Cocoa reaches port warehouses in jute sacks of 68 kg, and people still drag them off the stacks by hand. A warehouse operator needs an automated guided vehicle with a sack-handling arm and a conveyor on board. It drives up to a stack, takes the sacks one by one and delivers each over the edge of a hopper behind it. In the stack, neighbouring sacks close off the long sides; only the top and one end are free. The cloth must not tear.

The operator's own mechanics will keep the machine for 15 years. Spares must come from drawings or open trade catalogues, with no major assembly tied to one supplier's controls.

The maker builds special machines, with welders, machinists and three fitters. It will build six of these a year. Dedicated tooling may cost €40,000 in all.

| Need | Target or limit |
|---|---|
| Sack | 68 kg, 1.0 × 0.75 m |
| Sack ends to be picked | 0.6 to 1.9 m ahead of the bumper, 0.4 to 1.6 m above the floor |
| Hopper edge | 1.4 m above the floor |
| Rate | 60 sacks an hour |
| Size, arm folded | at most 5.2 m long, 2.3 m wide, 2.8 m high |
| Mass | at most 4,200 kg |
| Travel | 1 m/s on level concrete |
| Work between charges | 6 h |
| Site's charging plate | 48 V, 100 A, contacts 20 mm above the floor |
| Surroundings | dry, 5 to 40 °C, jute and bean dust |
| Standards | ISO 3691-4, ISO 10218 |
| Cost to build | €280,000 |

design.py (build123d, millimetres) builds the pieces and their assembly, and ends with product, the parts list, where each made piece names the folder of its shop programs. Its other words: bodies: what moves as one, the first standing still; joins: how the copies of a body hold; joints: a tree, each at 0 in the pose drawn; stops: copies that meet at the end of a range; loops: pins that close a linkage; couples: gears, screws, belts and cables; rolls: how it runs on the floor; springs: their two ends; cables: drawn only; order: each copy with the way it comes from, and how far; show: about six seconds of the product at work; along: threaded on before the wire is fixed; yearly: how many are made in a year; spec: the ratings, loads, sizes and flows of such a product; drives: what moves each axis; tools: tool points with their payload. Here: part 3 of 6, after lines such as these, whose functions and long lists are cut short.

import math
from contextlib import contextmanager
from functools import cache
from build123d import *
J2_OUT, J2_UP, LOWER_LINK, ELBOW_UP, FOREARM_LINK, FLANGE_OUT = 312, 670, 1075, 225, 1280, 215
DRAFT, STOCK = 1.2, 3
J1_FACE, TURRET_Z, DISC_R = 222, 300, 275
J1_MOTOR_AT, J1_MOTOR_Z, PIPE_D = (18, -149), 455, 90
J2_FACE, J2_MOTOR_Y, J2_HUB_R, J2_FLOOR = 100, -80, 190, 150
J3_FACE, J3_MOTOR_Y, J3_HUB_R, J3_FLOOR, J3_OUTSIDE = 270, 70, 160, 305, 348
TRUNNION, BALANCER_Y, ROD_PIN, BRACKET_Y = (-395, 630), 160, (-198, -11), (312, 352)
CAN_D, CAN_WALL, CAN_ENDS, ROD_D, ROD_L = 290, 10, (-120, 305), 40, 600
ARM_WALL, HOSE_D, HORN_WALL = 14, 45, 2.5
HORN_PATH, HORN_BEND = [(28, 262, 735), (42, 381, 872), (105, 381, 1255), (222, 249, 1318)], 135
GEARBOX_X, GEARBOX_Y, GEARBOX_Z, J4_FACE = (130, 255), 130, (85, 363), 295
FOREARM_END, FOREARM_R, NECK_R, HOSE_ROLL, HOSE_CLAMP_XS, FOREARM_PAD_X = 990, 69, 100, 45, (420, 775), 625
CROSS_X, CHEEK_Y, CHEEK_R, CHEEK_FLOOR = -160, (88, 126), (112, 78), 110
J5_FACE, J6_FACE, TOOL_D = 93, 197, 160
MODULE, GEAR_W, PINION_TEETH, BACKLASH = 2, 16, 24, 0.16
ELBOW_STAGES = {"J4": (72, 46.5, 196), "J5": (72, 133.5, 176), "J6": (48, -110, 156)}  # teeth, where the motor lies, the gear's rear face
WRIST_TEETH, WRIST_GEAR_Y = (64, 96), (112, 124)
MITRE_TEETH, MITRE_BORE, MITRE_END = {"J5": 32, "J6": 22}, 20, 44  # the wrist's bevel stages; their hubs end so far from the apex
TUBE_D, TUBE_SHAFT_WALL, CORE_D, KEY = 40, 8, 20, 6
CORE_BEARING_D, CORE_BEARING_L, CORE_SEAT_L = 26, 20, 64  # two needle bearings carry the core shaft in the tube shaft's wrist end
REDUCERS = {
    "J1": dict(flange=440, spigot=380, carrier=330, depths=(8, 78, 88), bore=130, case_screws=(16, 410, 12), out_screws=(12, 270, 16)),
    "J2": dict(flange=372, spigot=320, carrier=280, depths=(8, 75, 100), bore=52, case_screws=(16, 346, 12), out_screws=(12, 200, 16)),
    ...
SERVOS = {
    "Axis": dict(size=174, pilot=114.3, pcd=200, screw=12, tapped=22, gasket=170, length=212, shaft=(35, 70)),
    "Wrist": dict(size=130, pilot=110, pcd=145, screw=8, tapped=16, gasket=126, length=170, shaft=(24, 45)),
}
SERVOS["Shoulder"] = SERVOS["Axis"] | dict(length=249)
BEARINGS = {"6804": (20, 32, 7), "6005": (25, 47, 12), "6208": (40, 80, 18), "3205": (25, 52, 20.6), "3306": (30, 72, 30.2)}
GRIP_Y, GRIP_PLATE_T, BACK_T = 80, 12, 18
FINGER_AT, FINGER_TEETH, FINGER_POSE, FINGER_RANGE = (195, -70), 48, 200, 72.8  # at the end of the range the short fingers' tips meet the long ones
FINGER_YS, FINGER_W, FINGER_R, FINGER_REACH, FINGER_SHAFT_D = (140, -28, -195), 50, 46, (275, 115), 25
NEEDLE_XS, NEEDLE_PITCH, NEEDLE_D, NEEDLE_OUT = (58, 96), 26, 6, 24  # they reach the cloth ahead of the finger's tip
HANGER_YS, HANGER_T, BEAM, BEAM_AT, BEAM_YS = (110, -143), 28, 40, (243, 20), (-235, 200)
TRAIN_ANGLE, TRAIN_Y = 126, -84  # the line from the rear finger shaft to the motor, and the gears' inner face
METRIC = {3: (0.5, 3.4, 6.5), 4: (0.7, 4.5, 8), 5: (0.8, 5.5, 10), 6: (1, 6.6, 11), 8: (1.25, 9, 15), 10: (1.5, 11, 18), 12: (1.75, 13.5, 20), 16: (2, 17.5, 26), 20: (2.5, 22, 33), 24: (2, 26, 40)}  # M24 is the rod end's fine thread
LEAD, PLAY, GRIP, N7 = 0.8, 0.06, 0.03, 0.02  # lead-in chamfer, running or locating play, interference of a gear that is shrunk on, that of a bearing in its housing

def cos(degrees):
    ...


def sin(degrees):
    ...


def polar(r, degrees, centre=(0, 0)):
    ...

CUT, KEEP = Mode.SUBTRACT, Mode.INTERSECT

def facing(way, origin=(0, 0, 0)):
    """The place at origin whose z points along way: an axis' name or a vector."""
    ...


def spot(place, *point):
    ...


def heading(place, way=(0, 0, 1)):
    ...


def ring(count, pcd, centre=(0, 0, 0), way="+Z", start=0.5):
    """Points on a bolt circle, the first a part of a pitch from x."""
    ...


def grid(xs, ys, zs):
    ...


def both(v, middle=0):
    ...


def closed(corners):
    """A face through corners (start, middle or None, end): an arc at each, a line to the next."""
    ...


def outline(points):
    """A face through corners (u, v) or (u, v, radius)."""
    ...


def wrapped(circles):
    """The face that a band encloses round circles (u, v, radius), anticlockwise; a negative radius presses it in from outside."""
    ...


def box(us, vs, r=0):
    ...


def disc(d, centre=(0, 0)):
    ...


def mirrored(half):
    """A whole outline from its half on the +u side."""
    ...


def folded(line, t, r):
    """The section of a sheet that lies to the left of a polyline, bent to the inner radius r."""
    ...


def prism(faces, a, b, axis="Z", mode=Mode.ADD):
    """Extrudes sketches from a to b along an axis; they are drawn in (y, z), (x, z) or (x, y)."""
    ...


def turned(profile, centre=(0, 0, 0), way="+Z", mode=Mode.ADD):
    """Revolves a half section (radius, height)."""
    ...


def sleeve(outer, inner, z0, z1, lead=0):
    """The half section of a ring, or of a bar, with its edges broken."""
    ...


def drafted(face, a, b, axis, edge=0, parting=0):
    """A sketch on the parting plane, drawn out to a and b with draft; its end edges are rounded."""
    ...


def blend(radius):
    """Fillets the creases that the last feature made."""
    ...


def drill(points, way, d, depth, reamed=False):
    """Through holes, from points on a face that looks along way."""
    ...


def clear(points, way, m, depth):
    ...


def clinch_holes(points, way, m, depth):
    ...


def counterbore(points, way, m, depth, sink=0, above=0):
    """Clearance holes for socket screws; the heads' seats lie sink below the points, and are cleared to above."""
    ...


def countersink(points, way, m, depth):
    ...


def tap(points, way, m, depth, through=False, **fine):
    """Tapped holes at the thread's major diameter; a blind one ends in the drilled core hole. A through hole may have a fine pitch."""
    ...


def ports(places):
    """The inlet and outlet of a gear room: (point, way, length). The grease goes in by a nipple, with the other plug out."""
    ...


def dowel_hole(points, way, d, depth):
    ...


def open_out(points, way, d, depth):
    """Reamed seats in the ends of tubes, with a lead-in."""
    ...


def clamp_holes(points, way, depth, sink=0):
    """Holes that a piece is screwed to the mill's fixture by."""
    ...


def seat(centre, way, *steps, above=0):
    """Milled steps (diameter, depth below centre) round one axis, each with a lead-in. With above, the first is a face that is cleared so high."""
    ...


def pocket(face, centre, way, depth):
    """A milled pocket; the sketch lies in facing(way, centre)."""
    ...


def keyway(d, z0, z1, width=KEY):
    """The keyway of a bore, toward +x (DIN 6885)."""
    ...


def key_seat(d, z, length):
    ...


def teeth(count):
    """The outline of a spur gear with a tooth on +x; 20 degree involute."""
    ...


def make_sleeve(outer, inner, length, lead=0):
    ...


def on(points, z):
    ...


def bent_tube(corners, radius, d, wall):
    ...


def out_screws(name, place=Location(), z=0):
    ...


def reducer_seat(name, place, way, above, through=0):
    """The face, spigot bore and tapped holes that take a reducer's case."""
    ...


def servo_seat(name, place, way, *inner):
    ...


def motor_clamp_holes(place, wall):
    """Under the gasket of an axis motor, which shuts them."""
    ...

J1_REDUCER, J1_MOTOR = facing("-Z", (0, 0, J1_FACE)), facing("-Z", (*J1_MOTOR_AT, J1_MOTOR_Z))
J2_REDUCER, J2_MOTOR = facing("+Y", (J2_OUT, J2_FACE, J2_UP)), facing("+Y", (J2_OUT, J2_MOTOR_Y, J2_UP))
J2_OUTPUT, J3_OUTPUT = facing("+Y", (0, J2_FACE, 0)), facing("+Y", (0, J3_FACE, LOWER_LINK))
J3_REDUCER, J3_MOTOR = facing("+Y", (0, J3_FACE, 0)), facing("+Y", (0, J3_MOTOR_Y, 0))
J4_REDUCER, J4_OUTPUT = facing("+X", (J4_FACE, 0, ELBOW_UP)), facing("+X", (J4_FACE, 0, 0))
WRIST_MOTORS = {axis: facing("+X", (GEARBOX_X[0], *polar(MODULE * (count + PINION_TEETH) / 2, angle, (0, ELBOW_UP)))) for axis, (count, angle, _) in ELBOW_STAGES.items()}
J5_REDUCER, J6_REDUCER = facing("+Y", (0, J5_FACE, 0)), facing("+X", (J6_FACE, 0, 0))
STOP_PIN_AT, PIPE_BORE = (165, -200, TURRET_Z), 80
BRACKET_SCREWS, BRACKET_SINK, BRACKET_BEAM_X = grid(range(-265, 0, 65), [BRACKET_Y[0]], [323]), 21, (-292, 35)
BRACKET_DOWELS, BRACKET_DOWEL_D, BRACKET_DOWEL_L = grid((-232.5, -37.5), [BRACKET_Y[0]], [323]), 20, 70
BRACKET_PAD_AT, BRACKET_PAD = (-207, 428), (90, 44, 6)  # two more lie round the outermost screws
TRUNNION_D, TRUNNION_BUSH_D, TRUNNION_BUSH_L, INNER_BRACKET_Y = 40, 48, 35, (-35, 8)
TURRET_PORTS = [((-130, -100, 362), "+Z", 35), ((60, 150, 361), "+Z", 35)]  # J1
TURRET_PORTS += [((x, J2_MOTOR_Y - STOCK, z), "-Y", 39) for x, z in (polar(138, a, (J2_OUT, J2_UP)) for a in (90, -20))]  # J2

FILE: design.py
def turret_body():
    hub, boss = (J2_OUT, J2_UP), TRUNNION
    with BuildPart() as table:
        prism(disc(2 * DISC_R), TURRET_Z - 20, 360)
        add(drafted(box(both(300), (TURRET_Z - 7, 346)), -300, 300, "Y"), mode=KEEP)
    with BuildPart() as crown:
        prism(disc(400), 320, 380)
        add(drafted(box(both(300), (310, 364)), -220, 220, "Y"), mode=KEEP)
    with BuildPart() as body:
        add([table.part, crown.part])
        add(drafted(disc(2 * J2_HUB_R + 4, hub), J2_MOTOR_Y - STOCK, 0, "Y", 22))
        add(drafted(disc(2 * J2_HUB_R + 4, hub), 0, 25 + STOCK, "Y"))
        add(drafted(outline([(112, 320), (292, 320), (300, 445, 30), (380, 472, 14), (380, 540), (135, 660)]), -70, 62, "Y"))  # pedestal
        blend(12)
        add(drafted(outline([(-228, 320), (-62, 320), (-62, 610, 45), (150, 610), (190, 755), (20, 795, 60), (-195, 752, 15), (-235, 700, 40), (boss[0] - 15, boss[1] + 58, 40), (boss[0] - 66, boss[1] - 22, 40), (-310, 570, 60), (-228, 475, 40)]), INNER_BRACKET_Y[0], INNER_BRACKET_Y[1] + STOCK, "Y"))  # carries the balancer
        blend(3)
        add(drafted(box(BRACKET_BEAM_X, (TURRET_Z - 8, 351), 8), 0, BRACKET_Y[0] + STOCK, "Y"))  # beam for the outer bracket
        add(drafted(outline([(430, 512), (488, 520, 8), (470, 560), (430, 575)]), -62, 15, "Y"))  # J2 stop
        add(drafted(disc(34, polar(J2_HUB_R - 4, 40, hub)), -28, 14, "Y", 2))  # boss on the hub's rim
        add(drafted(outline([(240, 318), (345, 330, 6), (345, 362, 6), (240, 362)]), -115, 0, "Y"))  # J1 stop
        add(drafted(box((-165, -105), (TURRET_Z - 7, 349), 8), 2 - DISC_R, 0, "Y"))
        prism(disc(132, J1_MOTOR_AT), 335, J1_MOTOR_Z - 20)
        blend(12)
        prism(box(both(88.5, J1_MOTOR_AT[0]), both(88.5, J1_MOTOR_AT[1]), 14), J1_MOTOR_Z - 32, J1_MOTOR_Z + STOCK)
        blend(12)
    return body.part


def turret_cores():
    with BuildPart() as cores:
        turned([(0, 250), (183, 250), (183, 331, 8), (49, 331), (49, 400), (0, 400)])
        prism(disc(66, J1_MOTOR_AT), 320, J1_MOTOR_Z + 15)
        turned([(0, -125), (32, -125), (34, -48), (150, -48, 10), (154, 25 + STOCK), (200, 25 + STOCK), (199, 70), (0, 70)], (J2_OUT, 0, J2_UP), "+Y")
        prism(box((110, 160), (560, 690)), 25 + STOCK, 70, "Y")  # leaves the pedestal no feather edge
        add(drafted(outline([(70, 374), (345, 374), (345, 440), (278, 440), (282, 490, 10), (205, 530, 30), (150, 575, 6), (140, 440), (70, 440)]), -50, 8, "Y"))
    return cores.part


def turret_prints():
    """Sand that shapes the J1 motor's stool, which would not draw."""
    return drafted(box((-105, 138), (326, J1_MOTOR_Z + 30)), -262, 56, "Y")


def make_turret():
    with BuildPart() as turret:
        add(turret_body())
        add(turret_cores(), mode=CUT)
        reducer_seat("J1", J1_REDUCER, "-Z", (490, 12))
        seat(STOP_PIN_AT, "-Z", (40, 0), above=10)
        pocket(box(both(140), both(15), 11), (-50, -DISC_R - 10, TURRET_Z - 8), "-Z", 58)  # it stands on this flat while J2's seat is cut
        seat((0, 0, 333), "-Z", (130, 0), (110, 12), above=3)
        dowel_hole([STOP_PIN_AT], "-Z", 20, 25)
        reducer_seat("J2", J2_REDUCER, "+Y", (2 * J2_HUB_R + 8, 5))
        pocket(box((BRACKET_BEAM_X[0] - 28, BRACKET_BEAM_X[1] + 28), both(15), 11), (0, BRACKET_Y[0] + 15, TURRET_Z - 8), "-Z", 60)
        tap(BRACKET_SCREWS, "+Y", 20, 45)
        dowel_hole(BRACKET_DOWELS, "+Y", BRACKET_DOWEL_D - N7, BRACKET_DOWEL_L / 2)  # tight for the m6 dowels
        seat((TRUNNION[0], INNER_BRACKET_Y[1], TRUNNION[1]), "+Y", (80, 0), (TRUNNION_BUSH_D, 44), above=6)
        seat(spot(J2_MOTOR, 0, 0, 0), "-Y", (256, 0), above=6)
        servo_seat("Axis", J2_MOTOR, "-Y")
        pocket(box(both(89.5), both(89.5), 14), (*J1_MOTOR_AT, J1_MOTOR_Z + STOCK), "+Z", STOCK)
        servo_seat("Axis", J1_MOTOR, "+Z")
        clamp_holes([(*polar(262, a), 352) for a in (35, 70, 165, 205, 225, 295)], "+Z", 61)
        motor_clamp_holes(J2_MOTOR, 32)
        ports(TURRET_PORTS)
    return turret.part


def make_balancer_bracket():
    y0, y1 = BRACKET_Y
    with BuildPart() as bracket:
        prism(wrapped([(-322, TURRET_Z + 10, 10), (40, TURRET_Z + 10, 10), (40, 470, 10), (-5, 470, 10), (-50, 480, -35), (-125, 495, -50), (*TRUNNION, 46), (-435, 425, -100)]), y0, y1, "Y")
        seat((TRUNNION[0], y1, TRUNNION[1]), "+Y", (TRUNNION_BUSH_D, y1 - y0))
        counterbore([(x, y1, z) for x, _, z in BRACKET_SCREWS], "+Y", 20, y1 - y0, BRACKET_SINK)
        drill(BRACKET_DOWELS, "-Y", BRACKET_DOWEL_D, y1 - y0, True)
        clamp_holes([(-300, y1, 480), (-280, y1, 370), (0, y1, 420)], "+Y", y1 - y0)
    return bracket.part


def make_bracket_pad(holed=False):
    w, h, t = BRACKET_PAD
    with BuildPart() as pad:
        prism(box(both(w / 2), both(h / 2), 4), 0, t)
        if holed:
            prism(disc(METRIC[20][2] - 1), 0, t, mode=CUT)
    return pad.part


def make_trunnion_cap():
    r = TRUNNION_BUSH_D / 2
    return revolved([(0, 0), (r - 3, 0), (r - 3, -4), (r - 0.5, -4), (r, -3), (r, 0), (34, 0), (34, 5, 2), (0, 5)])


# ------------------------------------------------------------------ balancer; z runs along its rod
CAN_BORE = CAN_D - 2 * CAN_WALL
CAP_R = CAN_BORE / 2 - 1.2  # the spigots clear the raw tube
CAN_SCREWS = [(*polar(CAN_D / 2, 45 + 90 * k), CAN_ENDS[0] + 10) for k in range(4)]
ROD_END_L, ROD_NUT_T, ROD_END_TIP, PISTON_T = 62, 12, 94, 25  # from the eye's centre to the rod, and to the end of the shank
REAR_CAP = [(0, -62), (80, -62), (84, -58), (84, -40), (CAN_D / 2, -40, 30), (CAN_D / 2, 0), (CAP_R, 0), (CAP_R, 19), (CAP_R - 1, 20), (118, 20), (118, -18), (0, -18)]
# The nested springs stand 5 apart, and each is wound against its neighbour: wire, outside, active coils, hand
COILS = {"Outer": (25, 260, 4.5, "right"), "Middle": (21, 200, 6.5, "left"), "Inner": (16, 148, 9, "right")}
# Each has a step of its own at both ends: the piston centres it by its bore, the front cap by its outside
STEP_H, STEP_PLAY, CAP_SEAT_Z, ROD_BUSH_L = 8, 0.75, -10, 35
PISTON_STEPS = [(outer / 2 - wire - STEP_PLAY, k * STEP_H) for k, (wire, outer, *_) in enumerate(COILS.values())]
CAP_STEPS = [(outer / 2 + STEP_PLAY, CAP_SEAT_Z + k * STEP_H) for k, (_, outer, *_) in enumerate(COILS.values())]
ROD_BUSH_Z, PISTON_TOP = CAP_STEPS[-1][1], len(COILS) * STEP_H
FRONT_CAP = [(24, ROD_BUSH_Z + 1), (25, ROD_BUSH_Z), *(p for r, z in reversed(CAP_STEPS) for p in ((r, z), (r, z + 1 - STEP_H), (r + 1, z - STEP_H)))]
FRONT_CAP += [(CAP_R - 1, CAP_SEAT_Z - STEP_H), (CAP_R, CAP_SEAT_Z - STEP_H + 1), (CAP_R, 0), (CAN_D / 2, 0), (CAN_D / 2, 25, 15), (45, 25), (40, ROD_BUSH_Z + ROD_BUSH_L), (25, ROD_BUSH_Z + ROD_BUSH_L), (24, ROD_BUSH_Z + ROD_BUSH_L - 1)]
PISTON = [(11, -PISTON_T), (116, -PISTON_T), (117, 1 - PISTON_T), (117, -8), (130, -8), (131, -7), (131, 0), *(p for r, z in PISTON_STEPS for p in ((r, z), (r, z + STEP_H - 1), (r - 1, z + STEP_H)))]
PISTON += [(ROD_D / 2 + 0.05 + LEAD, PISTON_TOP), (ROD_D / 2 + 0.05, PISTON_TOP - LEAD), (ROD_D / 2 + 0.05, 0), (11, 0)]
TRUNNION_HOLE, TRUNNION_STOCK, JOURNAL_D, JOURNAL_LEAD, JOURNAL_Z = 50, 2, TRUNNION_D - 0.1, 2, (6.5, 40)  # the journal's ends, above the can
ROD_PIN_D, ROD_PIN_YS, FORK_Y = 25, (92, 236), both(22, BALANCER_Y)
ROD_PIN_BODY = [(0, 8), (32, 8), (35, 5), (35, 0), ((ROD_PIN_D - PLAY) / 2, 0), ((ROD_PIN_D - PLAY) / 2, -135), (ROD_PIN_D / 2 - 1, -138), (0, -138)]
ROD_PIN_SEAT, ROD_PIN_SCREWS = facing("+Y", (ROD_PIN[0], ROD_PIN_YS[1] - 4, ROD_PIN[1])), ring(2, 48)


def make_rod_pin():
    with BuildPart() as pin:
        turned(ROD_PIN_BODY)
        clear(on(ROD_PIN_SCREWS, 8), "+Z", 6, 8)
    return pin.part


def trunnion_pin(stock=0):
    """It is set through the can's wall and welded all round. Both journals and their shoulders are then cut in line, out of the stock."""
    plug, r, (shoulder, end), lead = TRUNNION_HOLE / 2 - 0.2, JOURNAL_D / 2 + stock, JOURNAL_Z, 0.5 if stock else JOURNAL_LEAD
    return [(0, -CAN_WALL), (plug - 1, -CAN_WALL), (plug, 1 - CAN_WALL), (plug, shoulder + stock), (r, shoulder + stock), (r, end - lead), (r - lead, end), (0, end)]


def make_can():
    with BuildPart() as can:
        turned(sleeve(CAN_D, CAN_BORE, *CAN_ENDS))
        for side in (1, -1):
            drill([(0, side * CAN_D / 2, 0)], (0, side, 0), TRUNNION_HOLE, CAN_WALL + 4)
        for x, y, z in CAN_SCREWS:
            clear([(x, y, z)], (x, y, 0), 6, CAN_WALL + 0.5)
    return can.part


def make_rear_cap():
    with BuildPart() as cap:
        turned(REAR_CAP)
        tap([(0, 0, REAR_CAP[0][1])], "-Z", 16, REAR_CAP[-1][1] - REAR_CAP[0][1], True)  # a setting screw holds the springs here while the balancer is fitted or taken off
        for x, y, z in CAN_SCREWS:
            tap([(2 * x * CAP_R / CAN_D, 2 * y * CAP_R / CAN_D, z - CAN_ENDS[0])], (x, y, 0), 6, 17, True)
    return cap.part


def revolved(profile):
    with BuildPart() as part:
        turned(profile)
    return part.part


def make_rod():
    with BuildPart() as rod:
        prism(disc(ROD_D), -ROD_L, -ROD_END_L)
        tap([(0, 0, -ROD_L)], "-Z", 20, 42)
        tap([(0, 0, -ROD_END_L)], "+Z", 24, 42)
    return rod.part


def make_rod_end():
    """ISO 12240-4 series K, size 25; a spacer on each side of the ball fills the fork."""
    with BuildPart() as eye:
        prism(disc(60), -11, 11, "Y")
        prism(disc(34), -21.5, 21.5, "Y")
        turned([(0, -20), (10.5, -20), (12, -37), (12, -ROD_END_TIP), (0, -ROD_END_TIP)])
        prism(disc(ROD_PIN_D + 0.1), -25, 25, "Y", CUT)
    return eye.part


def make_rod_nut():
    with BuildPart() as nut:
        prism(outline([polar(18 / cos(30), 60 * k) for k in range(6)]), 0, ROD_NUT_T)
        prism(disc(24), 0, ROD_NUT_T, mode=CUT)
    return nut.part


# ------------------------------------------------------------------ lower arm; z runs along it, and it is parted at x = 0
ARM_COVER_SCREWS = 3, 100
HORN_CLAMP = Pos(Vector(HORN_PATH[1]) + (Vector(HORN_PATH[2]) - Vector(HORN_PATH[1])).normalized() * 88) * Rot(0, math.degrees(math.atan2(HORN_PATH[2][0] - HORN_PATH[1][0], HORN_PATH[2][2] - HORN_PATH[1][2])), 0) * Rot(-90, 0, 0)
CLAMP_H, CLAMP_SCREW_X = 33, 33
SLEEVE_CLAMP = Pos(-42, 308, 200) * Rot(0, 28, 0) * Rot(-90, 0, 0)
ARM_SLOTS = ((315, 480), (690, 850))  # where the harness goes in and out
ARM_PADS, ARM_PAD_D, ARM_PAD_H = [((293, 800), 9), ((318, 890), 28)], 34, 6  # for brackets, on the outer face: where, and how it slopes
J2_RECESS, J3_RECESS, J2_FLARE, J2_OUTSIDE = 280, 208, 16, 238  # the shoulder's recess widens toward its mouth


def arm_side(inset):
    """The lower arm as seen along J2."""
    return wrapped([(0, 0, J2_HUB_R - inset), (1030, 500, -900 - inset), (515, 830, -400 - inset), (0, LOWER_LINK, J3_HUB_R - inset), (-515, 830, -400 - inset), (-1030, 500, -900 - inset)])


def lower_arm_body():
    front = [(88, -230), (J2_OUTSIDE, -230), (J2_OUTSIDE, 110, 200), (272, 270, 250), (281, 690, 900), (302, 860, 400), (J3_OUTSIDE + 11, 950, 50), (J3_OUTSIDE + 11, 1270), (258, 1270), (258, 905), (212, 855, 100), (160, 790, 200), (138, 675, 400), (28, 380, 400), (22, 200, 8), (88, 200)]
    with BuildPart() as body:
        prism(arm_side(0), 0, 400, "Y")
        prism(wrapped([(*ROD_PIN, 44), (-100, -70, 44), (-100, 70, 44)]), 0, 400, "Y")  # lugs for the balancer's rod
        blend(12)
        add(drafted(outline(front), -260, 260, "X"), mode=KEEP)
        add(drafted(box((-45, 40), (208, 264), 6), 0, 165, "X", 4))  # J2 stop
        add(drafted(box((235, 281), (165, 235), 6), -92, 10, "X"))  # boss for the harness' clamp
        blend(6)
        for (y, z), slope in ARM_PADS:
            for x in both(86):
                turned([(0, -6), (ARM_PAD_D / 2 + 1, -6), (ARM_PAD_D / 2, ARM_PAD_H, 2), (0, ARM_PAD_H)], (x, y, z), (0, cos(slope), -sin(slope)))
        add(drafted(box((FORK_Y[0] - 3, FORK_Y[1] + 3), both(150)), -260, -160, "X", parting=-260), mode=CUT)
        prism(box(both(200), (800, 1300)), J3_OUTSIDE + 2 * STOCK, 400, "Y", CUT)
    return body.part


def lower_arm_prints():
    """Sand that shapes the pads and the elbow hub's outer face, without draft: the casting stands on that face for the first cuts."""
    top = LOWER_LINK + J3_HUB_R + 25
    return drafted(outline([(278, 765), (420, 765), (420, top), (J3_OUTSIDE - 10, top), (J3_OUTSIDE - 10, 940), (292, 865)]), -185, 185, "X")


def lower_arm_cores():
    room = [(112, 120), (226, 120), (258, 275, 250), (267, 690, 900), (288, 862, 300), (332, 950), (282, 950), (266, 893), (222, 845, 100), (173, 784, 200), (152, 672, 400), (42, 378, 400), (37, 215, 8), (112, 215)]
    floor, r, mouth = J2_FLOOR + STOCK, J2_RECESS / 2, J2_RECESS / 2 + J2_FLARE
    with BuildPart() as cores:
        prism(arm_side(ARM_WALL), 0, 400, "Y")
        prism(outline(room), -146, 200, "X", KEEP)
        turned([(0, 0), (r + 16, 0), (r + 16, floor), (mouth + 16, J2_OUTSIDE), (mouth + 16, 400), (0, 400)], way="+Y", mode=CUT)
        for z0, z1 in ARM_SLOTS:
            add(drafted(box((220, 365), (z0, z1), 4), -8, 62, "X"))
        turned([(0, floor), (r, floor, 4), (mouth, J2_OUTSIDE - 2), (mouth + 2, 330), (0, 330)], way="+Y")
        turned([(0, J3_FLOOR + STOCK), (J3_RECESS / 2, J3_FLOOR + STOCK, 4), (J3_RECESS / 2 + 2, 430), (0, 430)], (0, 0, LOWER_LINK), "+Y")
    return cores.part


def make_lower_arm():
    with BuildPart() as arm:
        add(lower_arm_body())
        add(lower_arm_cores(), mode=CUT)
        for name, place, rim, floor, recess, sink in (("J2", J2_OUTPUT, 2 * J2_HUB_R + 1, J2_FLOOR, J2_RECESS, 25), ("J3", J3_OUTPUT, 2 * J3_HUB_R + 16, J3_FLOOR, J3_RECESS, 13)):
            r, wall = REDUCERS[name], floor - place.position.Y
            seat(spot(place, 0, 0, -5), "-Y", (rim, 0), (r["carrier"], 5), above=10)
            seat(spot(place, 0, 0, wall), "+Y", (recess - 10, 0), above=STOCK + 1)
            counterbore(out_screws(name, place, wall), "+Y", r["out_screws"][2], wall, sink)
            tap([spot(place, *p) for p in ring(*ARM_COVER_SCREWS, (0, 0, wall))], "+Y", 5, 12)
            for way, z in (("+Y", wall + 5), ("-Y", -15)):
                clamp_holes([spot(place, *p) for p in ring(6, 96, (0, 0, z))], way, abs(z - wall / 2) + 1, 11 if z > 0 else 21)
        seat((82, -40, 236), "-Y", (190, 0), above=6)  # it stands on the stop for the second set-up
        seat((0, J3_OUTSIDE, LOWER_LINK), "+Y", (2 * J3_HUB_R + 60, 0), above=7)
        seat(spot(SLEEVE_CLAMP, 0, 0, -CLAMP_H), "+Y", (140, 0), above=8)
        tap([spot(place, x, 0, -CLAMP_H) for place in (HORN_CLAMP, SLEEVE_CLAMP) for x in both(CLAMP_SCREW_X)], "+Y", 6, 17)
        seat(spot(ROD_PIN_SEAT, 0, 0, 0), "+Y", (76, 0), above=8)
        drill([spot(ROD_PIN_SEAT, 0, 0, 0)], "+Y", ROD_PIN_D, ROD_PIN_YS[1] - ROD_PIN_YS[0], True)
        tap([spot(ROD_PIN_SEAT, *p) for p in ROD_PIN_SCREWS], "+Y", 6, 15)
    return arm.part


def make_arm_cover(recess):
    with BuildPart() as cover:
        prism(disc(recess - 12), 0, 4)
        countersink(ring(*ARM_COVER_SCREWS, (0, 0, 4)), "+Z", 5, 4)
    return cover.part


def make_horn():
    return bent_tube(HORN_PATH, HORN_BEND, HOSE_D, HORN_WALL)


def make_horn_bush():  # keeps the harness off the tube's edge
    bore = HOSE_D / 2 - HORN_WALL
    return revolved([(bore - 2, -12), (bore - 0.5, -12), (bore, -11), (bore, 0), (HOSE_D / 2, 0), (HOSE_D / 2, 4, 1.5), (bore - 2, 4, 2)])


def make_clamp_half():
    """Half of a DIN 3015 pipe clamp, group 6; the pipe lies along y."""
    with BuildPart() as half:
        prism(box(both(43), both(15), 4), 0, CLAMP_H)
        prism(disc(HOSE_D), -20, 20, "Y", CUT)
        clear([(x, 0, CLAMP_H) for x in both(CLAMP_SCREW_X)], "+Z", 6, CLAMP_H)
    return half.part


# ------------------------------------------------------------------ elbow; x runs along the forearm, and it is parted at y = 0
IO_Y, IO_Z, IO_X, IO_SCREWS = (-245, -134), (120, 255), (110, 310), [(x, 190) for x in (165, 220)]
IO_AT = (210, -195)
ELBOW_PORTS = [((-136, 125, 0), "-X", 19), ((0, 125, -136), "-Z", 19), ((190, 30, GEARBOX_Z[1] + 2), "+Z", 28), ((190, GEARBOX_Y + 1, 245), "+Y", 21)]  # J3, then the gearbox and J4
CLIP, CLIP_BORE = facing("+X", (172, 170, -63)), 36  # holds the harness where the middle of J3's range faces the horn
CLIP_WALL, CLIP_RING = 6, (-42, -20)
GEARBOX_RIBS, GEARBOX_RIB_Y = [(134, 121, 8), (152, 121, 8), (152, 235, 6), (221, 108, 8), (237, 117, 8), (150, 276, 8), (134, 276, 7)], (85, 148)  # two that meet in an A
GEARBOX_BAND = 204, 222  # round the top
DRUM_BOSSES, DRUM_RIBS, DRUM_RIB_W = 16, range(4, 13, 2), 16  # a rib runs up to every second boss on the rear half
TOOL_BOX = facing("-Y", (285, IO_Y[1] - 3, 190))  # the gripper's lead plugs in here, inside the bracket
TOOL_BOX_SCREWS, TOOL_PLUG_AT = grid([0], both(40), [3]), (48, 0, 27)


def elbow_body():
    (x0, x1), (z0, z1), flange = GEARBOX_X, GEARBOX_Z, J3_FACE - REDUCERS["J3"]["depths"][1]
    with BuildPart() as gearbox:
        prism(outline(mirrored([(GEARBOX_Y + 1, z0 - 8, 85), (GEARBOX_Y + 1, z1 + 8, 60)])), x0 - 20, x1 + 20, "X")
        add(drafted(box((x0 - 6, x1 + 6), (z0, z1 + 3)), -140, 140, "Y"), mode=KEEP)
    with BuildPart() as band:
        prism(outline(mirrored([(GEARBOX_Y + 5, ELBOW_UP), (GEARBOX_Y + 5, z1 + 12, 64)])), x0, x1, "X")
        add(drafted(box(GEARBOX_BAND, (IO_Z[1] + 15, z1 + 7), 4), -140, 140, "Y"), mode=KEEP)
    with BuildPart() as body:
        add([gearbox.part, band.part])
        add(drafted(box((x0 + 34, x0 + 62), (z1 - 60, z1 - 3), 8), 0, GEARBOX_Y - 4, "Y", 6))  # boss on the corner
        add(drafted(box((x0 - 6.5, x0 + 22), (220, z1 + 8), 6), -GEARBOX_Y - 3, GEARBOX_Y + 3, "Y"))  # the motors' flange
        add(drafted(box((148, 238), (165, 215), 8), IO_Y[1] - STOCK, 0, "Y"))
        blend(6)
        add(drafted(box((190, 245), (42, 100), 8), -55, 90, "Y"))
        blend(6)
        turned([(0, J3_MOTOR_Y - STOCK), (133, J3_MOTOR_Y - STOCK, 6), (138, 150), (162, 158), (160, flange + STOCK), (0, flange + STOCK)], way="+Y")
        for x, _, z in ring(DRUM_BOSSES, 318, way="+Y"):
            turned([(0, 152), (15, 152, 4), (13, flange - 3), (0, flange - 3)], (x, 0, z), "+Y")
        rib = outline([(126, J3_MOTOR_Y + 10), (136, J3_MOTOR_Y + 10, 6), (166, 156), (126, 156)])
        extrude([Rot(0, (k + 0.5) * 360 / DRUM_BOSSES, 0) * rib for k in DRUM_RIBS], DRUM_RIB_W / 2, both=True)
        add(drafted(outline(GEARBOX_RIBS), *GEARBOX_RIB_Y, "Y", 3, GEARBOX_RIB_Y[0]))
        prism(outline([(50, -120), (215, 25, 30), (245, 110), (140, 200), (110, 118, 20), (20, 128)]), 72, 126, "Y")  # web from the drum to the gearbox
        add(drafted(outline([(70, 135), (150, 142, 8), (204, 48, 8), (150, 20)]), 120, 205, "Y", parting=120))  # J3 stop
        add(drafted(box((135, CLIP.position.X + STOCK), both(14, CLIP.position.Z), 4), 152, flange - 3, "Y", parting=152))
    return body.part


def elbow_cores():
    x0, x1 = GEARBOX_X
    with BuildPart() as cores:
        prism(outline(mirrored([(GEARBOX_Y - 16, GEARBOX_Z[0] + 24, 75), (GEARBOX_Y - 16, GEARBOX_Z[1] - 22, 48)])), x0 + 23, x1 - 27, "X")
        prism(disc(194, (0, ELBOW_UP)), x1 - 30, x1 + 90, "X")
        turned([(0, 30), (33, 30), (33, J3_MOTOR_Y + 32), (119, J3_MOTOR_Y + 32, 8), (122, 160), (131, 168), (130, 240), (0, 240)], way="+Y")
    return cores.part


def elbow_prints():
    """Sand that shapes the underside of the J3 drum and of its web."""
    return drafted(outline([(-195, -195, 150), (110, -195, 150), (262, 20), (262, 130), (150, 225), (-195, 195, 150)]), 0, 160, "Y")


def make_elbow():
    x0, x1 = GEARBOX_X
    with BuildPart() as elbow:
        add(elbow_body())
        add(elbow_cores(), mode=CUT)
        reducer_seat("J3", J3_REDUCER, "+Y", (328, 20))
        seat(spot(J3_MOTOR, 0, 0, 0), "-Y", (256, 0), above=STOCK + 0.5)
        servo_seat("Axis", J3_MOTOR, "-Y")
        reducer_seat("J4", J4_REDUCER, "+X", (400, 10))
        seat((x0 + 20, 0, ELBOW_UP), "+X", (50, 0), (32 - N7, 7), above=STOCK + 1)
        pocket(disc(28), (x0 + 13, 0, ELBOW_UP), "+X", 2)  # clears the bearing's inner ring
        pocket(outline([(-45, 70, 11), (146, 70, 11), (146, 385, 11), (-146, 385, 11), (-146, 215, 11), (-45, 215)]), (x0 - 7, 0, 0), "-X", 7)
        for place in WRIST_MOTORS.values():
            servo_seat("Wrist", place, "-X", (56, 24))
        seat((193, IO_Y[1], 190), "-Y", (120, 0), above=STOCK + 1)
        tap([(x, IO_Y[1], z) for x, z in IO_SCREWS], "-Y", 6, 12)
        seat(spot(CLIP, 0, 0, 0), "+X", (60, 0), above=STOCK + 1)
        tap([spot(CLIP, 0, 0, 0)], "+X", 8, 16)
        motor_clamp_holes(J3_MOTOR, 32)
        ports(ELBOW_PORTS)
        clamp_holes([spot(place, *p) for place, a in zip(WRIST_MOTORS.values(), (265, 275, 35)) for p in [(*polar(44, a), -8)]], "-X", 33, 18)
    return elbow.part


def make_io_bracket():
    with BuildPart() as bracket:
        prism(folded([(IO_Y[0], IO_Z[0]), (IO_Y[1], IO_Z[0]), (IO_Y[1], IO_Z[1]), (IO_Y[0], IO_Z[1])], 3, 3), *IO_X, "X")
        clear([(x, IO_Y[1], z) for x, z in IO_SCREWS], "+Y", 6, 3)
        for way, z in zip(("-Z", "+Z"), IO_Z):
            clinch_holes(grid(both(88, IO_AT[0]), [IO_AT[1]], [z]), way, 5, 3)
        clinch_holes([spot(TOOL_BOX, *p) for p in on(TOOL_BOX_SCREWS, 0)], "-Y", 5, 3)
    return bracket.part


def make_tool_box():  # joins the gripper's own power lead and the I/O module's bus in one keyed M23 socket
    with BuildPart() as case:
        prism(box(both(20), both(30), 4), 0, 50)
        prism(box(both(15), both(48), 4), 0, 3)
        prism(disc(23, TOOL_PLUG_AT[1:]), 20, 28, "X")
        clear(TOOL_BOX_SCREWS, "+Z", 5, 3)
    return case.part


def make_tool_plug():  # its gland grips the lead
    end = TOOL_PLUG_AT[0]
    with BuildPart() as plug:
        turned([(0, 28), (11.5, 28), (11.5, 22), (14, 22), (14, end - 8), (10, end - 6), (9, end), (0, end)], (0, *TOOL_PLUG_AT[1:]), "+X")
    return plug.part


def clip_rise(bore):
    return bore / 2 + 2 * CLIP_WALL


def make_clip(bore):
    with BuildPart() as clip:
        prism(box((-45, 12), both(12), 3), 0, 3)
        prism([disc(bore + 2 * CLIP_WALL, (0, clip_rise(bore))), box(both(12), (0, 12))], *CLIP_RING, "X")
        prism(disc(bore, (0, clip_rise(bore))), *CLIP_RING, "X", CUT)
        clear([(0, 0, 3)], "+Z", 8, 3)
    return clip.part


def make_io_module():
    with BuildPart() as module:
        prism(box(both(98), both(42), 6), 0, 22)
        prism([disc(16, p) for p in grid((-60, -20, 20, 60), both(22), [0])], 22, 36)  # M12 sockets
        clear(grid(both(88), [0], [22]), "+Z", 5, 22)
    return module.part


def gear_blank(count, bore, width, hub=0):
    """The teeth stand from z = 0 to width; a hub reaches back from them."""
    r, b = MODULE * (count + 2) / 2, bore / 2
    return [(b + 0.5, -hub), *([(18.5, -hub), (19, 0.5 - hub), (19, 0)] * bool(hub)), (r, 0), (r, width), (b + 0.5, width), (b, width - 0.5), (b, 0.5 - hub)]


@cache
def make_gear(count, bore, width=GEAR_W, hub=0, key=KEY):
    with BuildPart() as gear:
        turned(gear_blank(count, bore, width, hub))
        prism(teeth(count), -hub, width, mode=KEEP)
        if key:
            keyway(bore, -hub, width, key)
        if key and count > PINION_TEETH:
            tap([(0, y, width) for y in both(round(bore / 2 + 12))], "+Z", 6, width, True)  # for a puller
    return gear.part

def pinion_hub(axis):
    return ELBOW_STAGES[axis][2] - GEARBOX_X[0] - 8


# ------------------------------------------------------------------ forearm and wrist
NECK_REAR = FOREARM_END - FOREARM_LINK
NECK_SCREWS = [(NECK_REAR + 28, *polar(86, side + a)) for side in (90, -90) for a in (-33, -11, 11, 33)]
CHEEK_SCREWS = [(CROSS_X + x, side * z) for x, z in ((-22, 48), (-48, 26)) for side in (1, -1)]
CHEEK_DOWELS = [(CROSS_X - 41, z) for z in both(45)]  # they take J5's torque into the neck as a couple
CARRIER_DOWEL, CARRIER_DOWEL_D = (57, 0), 8  # clocks the J5 cheek and the tool flange, so that the arm can be mastered by a fixture between foot and flange
NECK_PORTS = [((x, 0, z), (cos(a), 0, sin(a)), 17) for a in both(35) for x, z in [polar(47, a, (CROSS_X, 0))]]
SWING_PORTS = [((0, -10, 101), "+Z", 31), ((122, 0, -84), "-Z", 17)]
LID_PORTS = [((60, 0, 10), "+Z", 14)]
COVER_D, COVER_T, COVER_SCREWS = 80, 8, (3, 66)  # the rings that hold the J6 bevels' bearings against their thrust
J6_COVERS = facing("-Y", (0, 2 + COVER_T - CHEEK_Y[0], 0)), facing("+X", (108, 0, 0))
J6_SHOULDERS = [round(cover.position.length - BEARINGS["3205"][2], 1) for cover in J6_COVERS]
LID_SCREWS = [polar(CHEEK_R[0] - 5.5, a) for a in (-100, -35, 35, 100)] + [polar(CHEEK_R[1] - 5, a, (CROSS_X, 0)) for a in (110, 180, 250)]
BOSS_Z, COLLAR_X, LID_BOSS = 92, 965, (200, 6, 3)
HOSE_CLIP = Pos(-40, -77, 4 + LID_BOSS[1]) * Rot(0, 0, 122)  # holds the hose's end on the J5 lid
CROSS_BEARING_Y = J5_FACE - BEARINGS["3306"][2]
COLLAR = [(NECK_R + 1, 1), (NECK_R + 2, 0), (121, 0, 8), (121, 36), (116, 36), (116, 55, 5), (NECK_R + 2, 55), (NECK_R + 1, 54)]
COLLAR_SCREWS = [(*polar(121, 120 * k - 90), 16) for k in range(3)]
PILOT_RING, CENTRING_DISC = sleeve(80 - PLAY, 68, 0, 52, LEAD), sleeve(80 - PLAY, 50, 0, 14.8, LEAD)
MITRE_KEY_Z, MITRE_FLOOR, HOLLOW_FLOOR, HOLLOW_END = 34.5, 24, MITRE_END + 2, 68  # from the apex
MITRE_HUB_D, MITRE_WAY = 34, 1  # the J6 pinion's hub stands so far clear of the J5 pinion, and each gear of the bore that it is put through
MITRES = {  # teeth, face width, hub, its end, bore; the narrower bore under the teeth, and where it ends
    "J5 bevel pinion": (MITRE_TEETH["J5"], 12, 52, HOLLOW_END, TUBE_D, MITRE_HUB_D + 2 * MITRE_WAY, HOLLOW_FLOOR),
    "J5 bevel wheel": (MITRE_TEETH["J5"], 12, 44, MITRE_END, MITRE_BORE),
    "J6 bevel": (MITRE_TEETH["J6"], 10, MITRE_HUB_D, MITRE_END, MITRE_BORE, 8, MITRE_FLOOR),
}
MITRE_WAYS = {axis: MODULE * count + 2 * MITRE_WAY for axis, count in MITRE_TEETH.items()}  # bored, not left as cored
RELIEF = 0.3, 2.5  # depth and width of the undercut at a ground shoulder
CROSS_STEPS = [(36, CROSS_BEARING_Y), (30.01, J5_FACE), (25, WRIST_GEAR_Y[1])]
PIVOT_STEPS = [(30, J6_SHOULDERS[0]), (25.01, WRIST_GEAR_Y[1])]
TUBE_ENDS = ELBOW_STAGES["J5"][2], FOREARM_LINK + CROSS_X - HOLLOW_FLOOR
CORE_ENDS = GEARBOX_X[0] + 13.5, FOREARM_LINK + CROSS_X - MITRE_FLOOR
CORE_SPACER_L = ELBOW_STAGES["J6"][2] - GEARBOX_X[0] - 13 - BEARINGS["6804"][2]
TOOL_FLANGE = [(0, 0), (REDUCERS["Wrist"]["carrier"] / 2, 0), (REDUCERS["Wrist"]["carrier"] / 2, -4.2), (REDUCERS["Wrist"]["carrier"] / 2 + LEAD, -5), (TOOL_D / 2 - 1, -5), (TOOL_D / 2, -4), (TOOL_D / 2, 17), (TOOL_D / 2 - 1, 18), (40.8, 18), (40, 17.2), (40, 10), (0, 10)]
TOOL_SCREWS, TOOL_DOWEL = ring(6, 125), (*polar(62.5, 60), 0)  # ISO 9409-1-125-6-M10, with an 80 pilot and a 10 dowel


def barrel(profile, x0, x1, pull):
    """A body turned about x whose two ends have draft."""
    with BuildPart() as part:
        turned(profile, way="+X")
        add(drafted(box((x0, x1), both(200)), -130, 130, pull), mode=KEEP)
    return part.part


def forearm_body():
    root, end = J4_FACE - 5, FOREARM_END
    with BuildPart() as body:
        add(barrel([(0, root - 9), (96, root - 9), (96, 326, 20), (FOREARM_R + 4, 385, 150), (FOREARM_R, 600), (FOREARM_R, end - 75, 60), (NECK_R, end - 32, 10), (NECK_R, end + 9), (0, end + 9)], root - 5.5, end + 5.5, "Z"))
        add([drafted(box(both(22, x), both(45), 6), 0, BOSS_Z + STOCK, "Z") for x in HOSE_CLAMP_XS])
        blend(12)
        add(drafted(box(both(18, FOREARM_PAD_X), (28, 52), 4), 0, FOREARM_R - 1, "Z"))  # pad for a bracket
        blend(2)
    return body.part


def forearm_cores():
    with BuildPart() as cores:
        turned([(0, 220), (52, 220), (52, 340), (FOREARM_R - 9, 400), (FOREARM_R - 10, FOREARM_END - 60), (37, FOREARM_END - 25), (37, FOREARM_END + 70), (0, FOREARM_END + 70)], way="+X")
    return cores.part


def make_forearm():
    with BuildPart() as forearm:
        add(forearm_body())
        add(forearm_cores(), mode=CUT)
        seat((J4_FACE - 5, 0, 0), "-X", (220, 0), (REDUCERS["J4"]["carrier"], 5), above=8)
        tap(out_screws("J4", J4_OUTPUT), "-X", 10, 19)
        seat((FOREARM_END, 0, 0), "+X", (220, 0), (80, 8), above=8)
        tap([spot(Rot(HOSE_ROLL, 0, 0), FOREARM_END, y, z) for _, y, z in NECK_SCREWS], "+X", 10, 20)
        for x in HOSE_CLAMP_XS:
            seat((x, 0, BOSS_Z), "+Z", (120, 0), above=5)
            tap(grid([x], both(CLAMP_SCREW_X), [BOSS_Z]), "+Z", 6, 17)
    return forearm.part


def make_collar():
    with BuildPart() as collar:
        turned(COLLAR)
        for x, y, z in COLLAR_SCREWS:
            tap([(x, y, z)], (x, y, 0), 8, 21, True)
    return collar.part


def make_pilot_ring():  # centres the neck on the forearm and holds its bearing
    return revolved(PILOT_RING)


def make_tube_shaft():
    a, b = TUBE_ENDS
    with BuildPart() as tube:
        turned(sleeve(TUBE_D, TUBE_D - 2 * TUBE_SHAFT_WALL, a, b))
        open_out([(0, 0, b)], "+Z", CORE_BEARING_D - N7, CORE_SEAT_L)
        key_seat(TUBE_D, a + GEAR_W / 2, 14)
        key_seat(TUBE_D, b - 11, 14)
    return tube.part


def make_needle_bearing():  # a drawn cup comes oversize, and its seat rounds and holds it
    return make_sleeve(CORE_BEARING_D + GRIP, CORE_D + 0.04, CORE_BEARING_L, 0.5)


def make_core_shaft():
    a, b = CORE_ENDS
    with BuildPart() as core:
        prism(disc(CORE_D), a, b)
        key_seat(CORE_D, ELBOW_STAGES["J6"][2] + GEAR_W / 2, 14)
        key_seat(CORE_D, FOREARM_LINK + CROSS_X - MITRE_KEY_Z, 14)
    return core.part


def mitre_teeth(count, z):
    """The teeth of a mitre gear, whose apex is the origin, as they cross the plane at z: spherical involutes of 20 degrees, one on +x."""
    base, step = math.asin(sin(45) * cos(20)), math.sqrt(2) / count
    involute = lambda a: math.acos(math.cos(a) / math.cos(base)) / math.sin(base) - math.acos(math.tan(base) / math.tan(a))
    half = lambda a: math.degrees((math.pi / 2 - BACKLASH / MODULE) / count + involute(math.pi / 4) - involute(max(a, base + 1e-9)))
    flank = [math.pi / 4 + math.atan(modules * step) for modules in (-1.25, 0, 1.1)]
    return closed([tuple(Vector(polar(z * math.tan(a), 360 * k / count + side * half(a))) for a in flank[::-side]) for k in range(count) for side in (-1, 1)])


@cache
def make_mitre_gear(count, width, hub, end, bore, front=0, floor=0):
    """Its tips are turned down to the pitch diameter, to pass the housing's bore. With front, bore and keyway end in a run-out groove at floor, behind the teeth.."""
    r, tip, foot = MODULE * count / 2, MODULE * cos(45), 1.5 * MODULE * cos(45)
    k, b = 1 - width * cos(45) / r, (bore - GRIP) / 2
    face = k * (r + foot)
    groove = bore / 2 + 0.6 * KEY
    inside = [(b, floor + 2.5), (groove, floor + 2.5, 1), (groove, floor, 1), (front / 2, floor), (front / 2, face)] if front else [(b, face)]
    with BuildPart() as gear:
        turned([(k * (r - foot), face), (k * (r + tip), k * (r - tip)), (r, r * (r - tip) / (r + tip)), (r, r), (r - foot, r + foot), (hub / 2, r + foot), (hub / 2, end), (b + 0.5, end), (b, end - 0.5), *inside])
        loft([Pos(0, 0, z) * mitre_teeth(count, z) for z in (r / 3, end + 1)], ruled=True, mode=KEEP)
        keyway(bore, floor + 1, end)
    return gear.part


def mitred(driver, follower, count):
    """How far a mitre gear is turned to mesh with another; the driver's place has its turn in it."""
    bearing_of = lambda a, b: math.degrees(math.atan2(*heading(a.inverse() * b)[1::-1]))
    return (bearing_of(driver, follower) + bearing_of(follower, driver) + 180 / count) % (360 / count)


def wrist_key_seat():
    key_seat(25, sum(WRIST_GEAR_Y) / 2, 10)


def bevel_shaft(steps):
    """A seat for a mitre gear, then steps (diameter, end), all measured from the apex. A ground shim under the gear sets its mesh; it is left out"""
    r, tip = MITRE_BORE / 2, 2 * MITRE_KEY_Z - MITRE_END
    relief = lambda r, z, way: [(r - RELIEF[0], z), (r - RELIEF[0], z + way * (RELIEF[1] - 1)), (r, z + way * RELIEF[1])]
    profile = [(0, tip + 0.5), (r - 0.5, tip + 0.5), (r, tip + 1), *relief(r, MITRE_END, -1)[::-1]]
    for d, end in steps:
        before, z = profile[-1]
        profile += [*(relief(d / 2, z, 1) if d / 2 < before else [(d / 2, z)]), (d / 2, end)]
    r, end = profile.pop()
    return [*profile, (r, end - 0.5), (r - 0.5, end), (0, end)]


def make_bevel_shaft(steps, keyed=True):
    with BuildPart() as shaft:
        turned(bevel_shaft(steps))
        key_seat(MITRE_BORE, MITRE_KEY_Z, 14)
        if keyed:
            wrist_key_seat()
    return shaft.part


def make_j5_input():
    with BuildPart() as shaft:
        prism(disc(25), J5_FACE - REDUCERS["Wrist"]["depths"][2] - 13, WRIST_GEAR_Y[1])
        wrist_key_seat()
    return shaft.part


def neck_body():
    with BuildPart() as body:
        add(barrel([(0, NECK_REAR - 9), (NECK_R, NECK_REAR - 9), (NECK_R, NECK_REAR + 32, 5), (84, NECK_REAR + 48), (84, -228), (0, -228)], NECK_REAR - 5.5, -200, "Y"))
        add(drafted(wrapped([(CROSS_X, 0, 47), (-228, 80, 12), (-228, -80, 12)]), -CHEEK_Y[0] - STOCK, CHEEK_Y[0] + STOCK, "Y"))
        blend(3)
    return body.part


def neck_cores():
    with BuildPart() as cores:
        turned([(0, -130), (28, -130), (30, 0), (28, 130), (0, 130)], (CROSS_X, 0, 0), "+Y")
        prism(disc(74), NECK_REAR - 70, CROSS_X - 12, "X")
    return cores.part


def make_neck():
    with BuildPart() as neck:
        add(neck_body())
        add(neck_cores(), mode=CUT)
        seat((NECK_REAR, 0, 0), "-X", (220, 0), (80, 62), above=8)
        counterbore(NECK_SCREWS, "+X", 10, 28, above=110)
        for way, y in (("+Y", CHEEK_Y[0]), ("-Y", -CHEEK_Y[0])):
            pocket(box((-83, 62), both(108), 11), (CROSS_X, y + math.copysign(STOCK + 1, y), 0), way, STOCK + 1)
            seat((CROSS_X, y, 0), way, (72 - N7, CHEEK_Y[0] - CROSS_BEARING_Y), (MITRE_WAYS["J5"], CHEEK_Y[0]))
            tap([(x, y, z) for x, z in CHEEK_SCREWS], way, 10, 22)
            dowel_hole([(x, y, z) for x, z in CHEEK_DOWELS], way, 12 - N7, 20)  # tight for the m6 dowels
        ports(NECK_PORTS)
    return neck.part


def pear(inset=0):
    return wrapped([(0, 0, CHEEK_R[0] - inset), (CROSS_X, 0, CHEEK_R[1] - inset)])


def make_cheek(axis):
    """z points outward. The J5 cheek carries the reducer, the J6 cheek the pivot shaft's bearing."""
    inner, outer = CHEEK_Y
    with BuildPart() as cheek:
        prism(pear(), inner, outer)
        pocket(pear(10), (0, 0, outer), "+Z", outer - CHEEK_FLOOR)
        seat((0, 0, CHEEK_FLOOR), "+Z", (47 - N7, 12), (38, 22))
        seat((CROSS_X, 0, inner), "-Z", (72, 5), (52, 22))
        counterbore(on(CHEEK_SCREWS, CHEEK_FLOOR), "+Z", 10, CHEEK_FLOOR - inner, 11)
        dowel_hole(on(CHEEK_DOWELS, inner), "-Z", 12, 15.3)  # blind, so that a dowel can't walk into the gears
        tap(on(LID_SCREWS, outer), "+Z", 4, 11)
        if axis == "J5":
            seat((0, 0, inner), "-Z", (REDUCERS["Wrist"]["carrier"], J5_FACE - inner))
            counterbore(out_screws("Wrist", z=CHEEK_FLOOR), "+Z", 8, CHEEK_FLOOR - J5_FACE, 8.5)
            dowel_hole([(*CARRIER_DOWEL, CHEEK_FLOOR)], "+Z", CARRIER_DOWEL_D, CHEEK_FLOOR - J5_FACE + 1)
    return cheek.part


def make_cheek_lid(clip=False):
    with BuildPart() as lid:
        prism(pear(), 0, 4)
        d, height, chamfer = LID_BOSS
        turned([(0, 4), (d / 2, 4), (d / 2, 4 + height - chamfer), (d / 2 - chamfer, 4 + height), (0, 4 + height)])
        countersink(on(LID_SCREWS, 4), "+Z", 4, 4)
        ports(LID_PORTS)
        if clip:
            tap([spot(HOSE_CLIP, 0, 0, 0)], "+Z", 8, 4 + height, True)
    return lid.part


def swing_body():
    face = J6_FACE - REDUCERS["Wrist"]["depths"][1]
    with BuildPart() as body:
        add(drafted(disc(202), -CHEEK_Y[0] - 1, J5_FACE - REDUCERS["Wrist"]["depths"][1] + STOCK, "Y"))
        add(barrel([(0, 50), (60, 50), (84, 95), (84, 150), (0, 150)], 40, 160, "Y"))
        add(barrel([(0, 130), (98, 130), (98, face + 9), (0, face + 9)], face - 20, face + 5.5, "Y"))
    return body.part


def swing_cores():
    with BuildPart() as cores:
        turned([(0, -125), (19, -125), (20, -48), (72, -48, 8), (74, 0), (72, 105), (0, 105)], way="+Y")
        turned([(0, 60), (20, 60), (20, 111), (70, 111, 6), (73, 230), (0, 230)], way="+X")
    return cores.part


def make_swing_housing():
    with BuildPart() as housing:
        add(swing_body())
        add(swing_cores(), mode=CUT)
        reducer_seat("Wrist", J5_REDUCER, "+Y", (204, 32))
        reducer_seat("Wrist", J6_REDUCER, "+X", (220, 8), 21)
        seat((0, 2 - CHEEK_Y[0], 0), "-Y", (206, 0), (COVER_D + 2, COVER_T), (52 - N7, COVER_T + BEARINGS["3205"][2]), (MITRE_WAYS["J6"], 40), above=5)
        seat(spot(J6_COVERS[1], 0, 0, 0), "+X", (COVER_D + 4, 0), (52 - N7, BEARINGS["3205"][2]), (MITRE_WAYS["J6"], 42), above=4)
        for cover, way in zip(J6_COVERS, ("-Y", "+X")):
            tap([spot(cover, *p) for p in ring(*COVER_SCREWS)], way, 4, 11)
        ports(SWING_PORTS)
    return housing.part


BEARING_COVER = sleeve(COVER_D, 35, 0, COVER_T, 0.5)


def make_bearing_cover():
    with BuildPart() as cover:
        turned(BEARING_COVER)
        countersink(ring(*COVER_SCREWS, (0, 0, COVER_T)), "+Z", 4, COVER_T)
    return cover.part


def make_tool_flange():
    with BuildPart() as flange:
        turned(TOOL_FLANGE)
        counterbore(out_screws("Wrist", z=18), "+Z", 8, 18, 9)
        tap(on(TOOL_SCREWS, 18), "+Z", 10, 23, True)
        drill(on([TOOL_DOWEL], 18), "+Z", 10, 23, True)
        drill([(*CARRIER_DOWEL, 18)], "+Z", CARRIER_DOWEL_D, 18, True)
    return flange.part


# ------------------------------------------------------------------ gripper; x points out of the flange, and its sides are drawn in x and z
FINGER_CENTRES = MODULE * FINGER_TEETH
FINGER_AXES = [FINGER_AT, (FINGER_AT[0] + FINGER_CENTRES, FINGER_AT[1])]  # rear, front
IDLER_AT = polar(FINGER_CENTRES, TRAIN_ANGLE, FINGER_AT)
GRIP_MOTOR_AT = polar(MODULE * (FINGER_TEETH + PINION_TEETH) / 2, TRAIN_ANGLE, IDLER_AT)
GUARD_POST_AT = (150, 78)
INNER_Y, BACK_Z = GRIP_Y - GRIP_PLATE_T, (-76, 124)
BEAM_X = BEAM_AT[0] - BEAM / 2
HOOD_LINE = [(2, 125), (90, 133), (BEAM_X - 4, 72), (BEAM_X - 4, 46)]
SIDE_PLATE = [(0, BACK_Z[0], 5), (105, BACK_Z[0], 15), (150, -15, 20), (BEAM_X, -15, 4), (BEAM_X, 44), (BEAM_X - 4, 44), (*HOOD_LINE[2], 4), (*HOOD_LINE[1], 4), HOOD_LINE[0], (0, HOOD_LINE[0][1])]
SIDE_WINDOWS = [[(28, -48), (68, -48), (33, -12)], [(124, 4), (170, 4), (134, 42)], [(146, 62), (190, 14), (190, 62)]]
BACK_SCREW_ZS, BEAM_SCREW_ZS, HANGER_SCREW_XS = (-58, 0, 58, 108), both(10, BEAM_AT[1]), both(10, BEAM_AT[0])
HOOD_SCREWS = [facing((a[1] - b[1], 0, b[0] - a[0]), ((a[0] + b[0]) / 2, y, (a[1] + b[1]) / 2)) for a, b in zip(HOOD_LINE, HOOD_LINE[1:3]) for y in both(GRIP_Y - GRIP_PLATE_T / 2)]
GRIP_MOTOR_SCREWS = ring(4, 54)
FINGER_SHAFT_YS = FINGER_YS[2], FINGER_YS[0] + FINGER_W
FINGER_KEY_YS = [y + FINGER_W / 2 for y in FINGER_YS]
IDLER_SPIGOT_D, IDLER_BUSH_D = 16, 24
IDLER_PIN = [(0, -11.5), (7.3, -11.5), (IDLER_SPIGOT_D / 2 - 0.01, -10.8), (IDLER_SPIGOT_D / 2 - 0.01, 0), (14, 0), (14, 4), (10 - PLAY / 2, 4), (10 - PLAY / 2, 20), (9.5, 20.5), (0, 20.5)]
HANGER_FOOT_Z = FINGER_AT[1] - 30
WHEEL_GUARD_SCREWS = grid(both(15, BEAM_AT[0]), [HANGER_YS[1] + HANGER_T / 2], [HANGER_FOOT_Z - 5])
NEEDLES = grid(NEEDLE_XS, [-FINGER_R], both(NEEDLE_PITCH / 2, FINGER_W / 2))
NEEDLE = [(0, -20), (NEEDLE_D / 2 - 0.5, -20), (NEEDLE_D / 2 - 0.025, -19.5), (NEEDLE_D / 2 - 0.025, NEEDLE_OUT - 14), (0.6, NEEDLE_OUT), (0, NEEDLE_OUT)]  # its blunt point parts the threads
FLANGE = facing("+X")
# All spur gears: teeth, bore, width, hub, key
GEARS = {
    **{f"{axis} pinion": (PINION_TEETH, SERVOS["Wrist"]["shaft"][0] - GRIP, GEAR_W, pinion_hub(axis), 8) for axis in ELBOW_STAGES},
    **{f"{axis} wheel": (ELBOW_STAGES[axis][0], bore - GRIP, GEAR_W, 0, KEY) for axis, bore in (("J4", 60), ("J5", TUBE_D), ("J6", CORE_D))},
    **{name: (count, 25 - GRIP, WRIST_GEAR_Y[1] - WRIST_GEAR_Y[0], 0, KEY) for name, count in zip(("Wrist pinion", "Wrist wheel"), WRIST_TEETH)},
    "Finger pinion": (PINION_TEETH, 20 - GRIP, GEAR_W, 0, KEY),
    "Idler": (FINGER_TEETH, IDLER_BUSH_D, GEAR_W, 0, 0),
    "Finger wheel": (FINGER_TEETH, FINGER_SHAFT_D - GRIP, GEAR_W, 0, KEY),
}


def make_centring_disc():
    return revolved(CENTRING_DISC)


def make_back_plate():
    with BuildPart() as plate:
        prism(box(both(INNER_Y), BACK_Z), 0, BACK_T)
        seat((0, 0, 0), "-Z", (80, 7))
        counterbore(on(TOOL_SCREWS, BACK_T), "+Z", 10, BACK_T, 8)
        dowel_hole([TOOL_DOWEL], "-Z", 10, 10)
        for way, y in (("+X", INNER_Y), ("-X", -INNER_Y)):
            tap([(y, z, BACK_T / 2) for z in BACK_SCREW_ZS], way, 8, 18)
    return plate.part
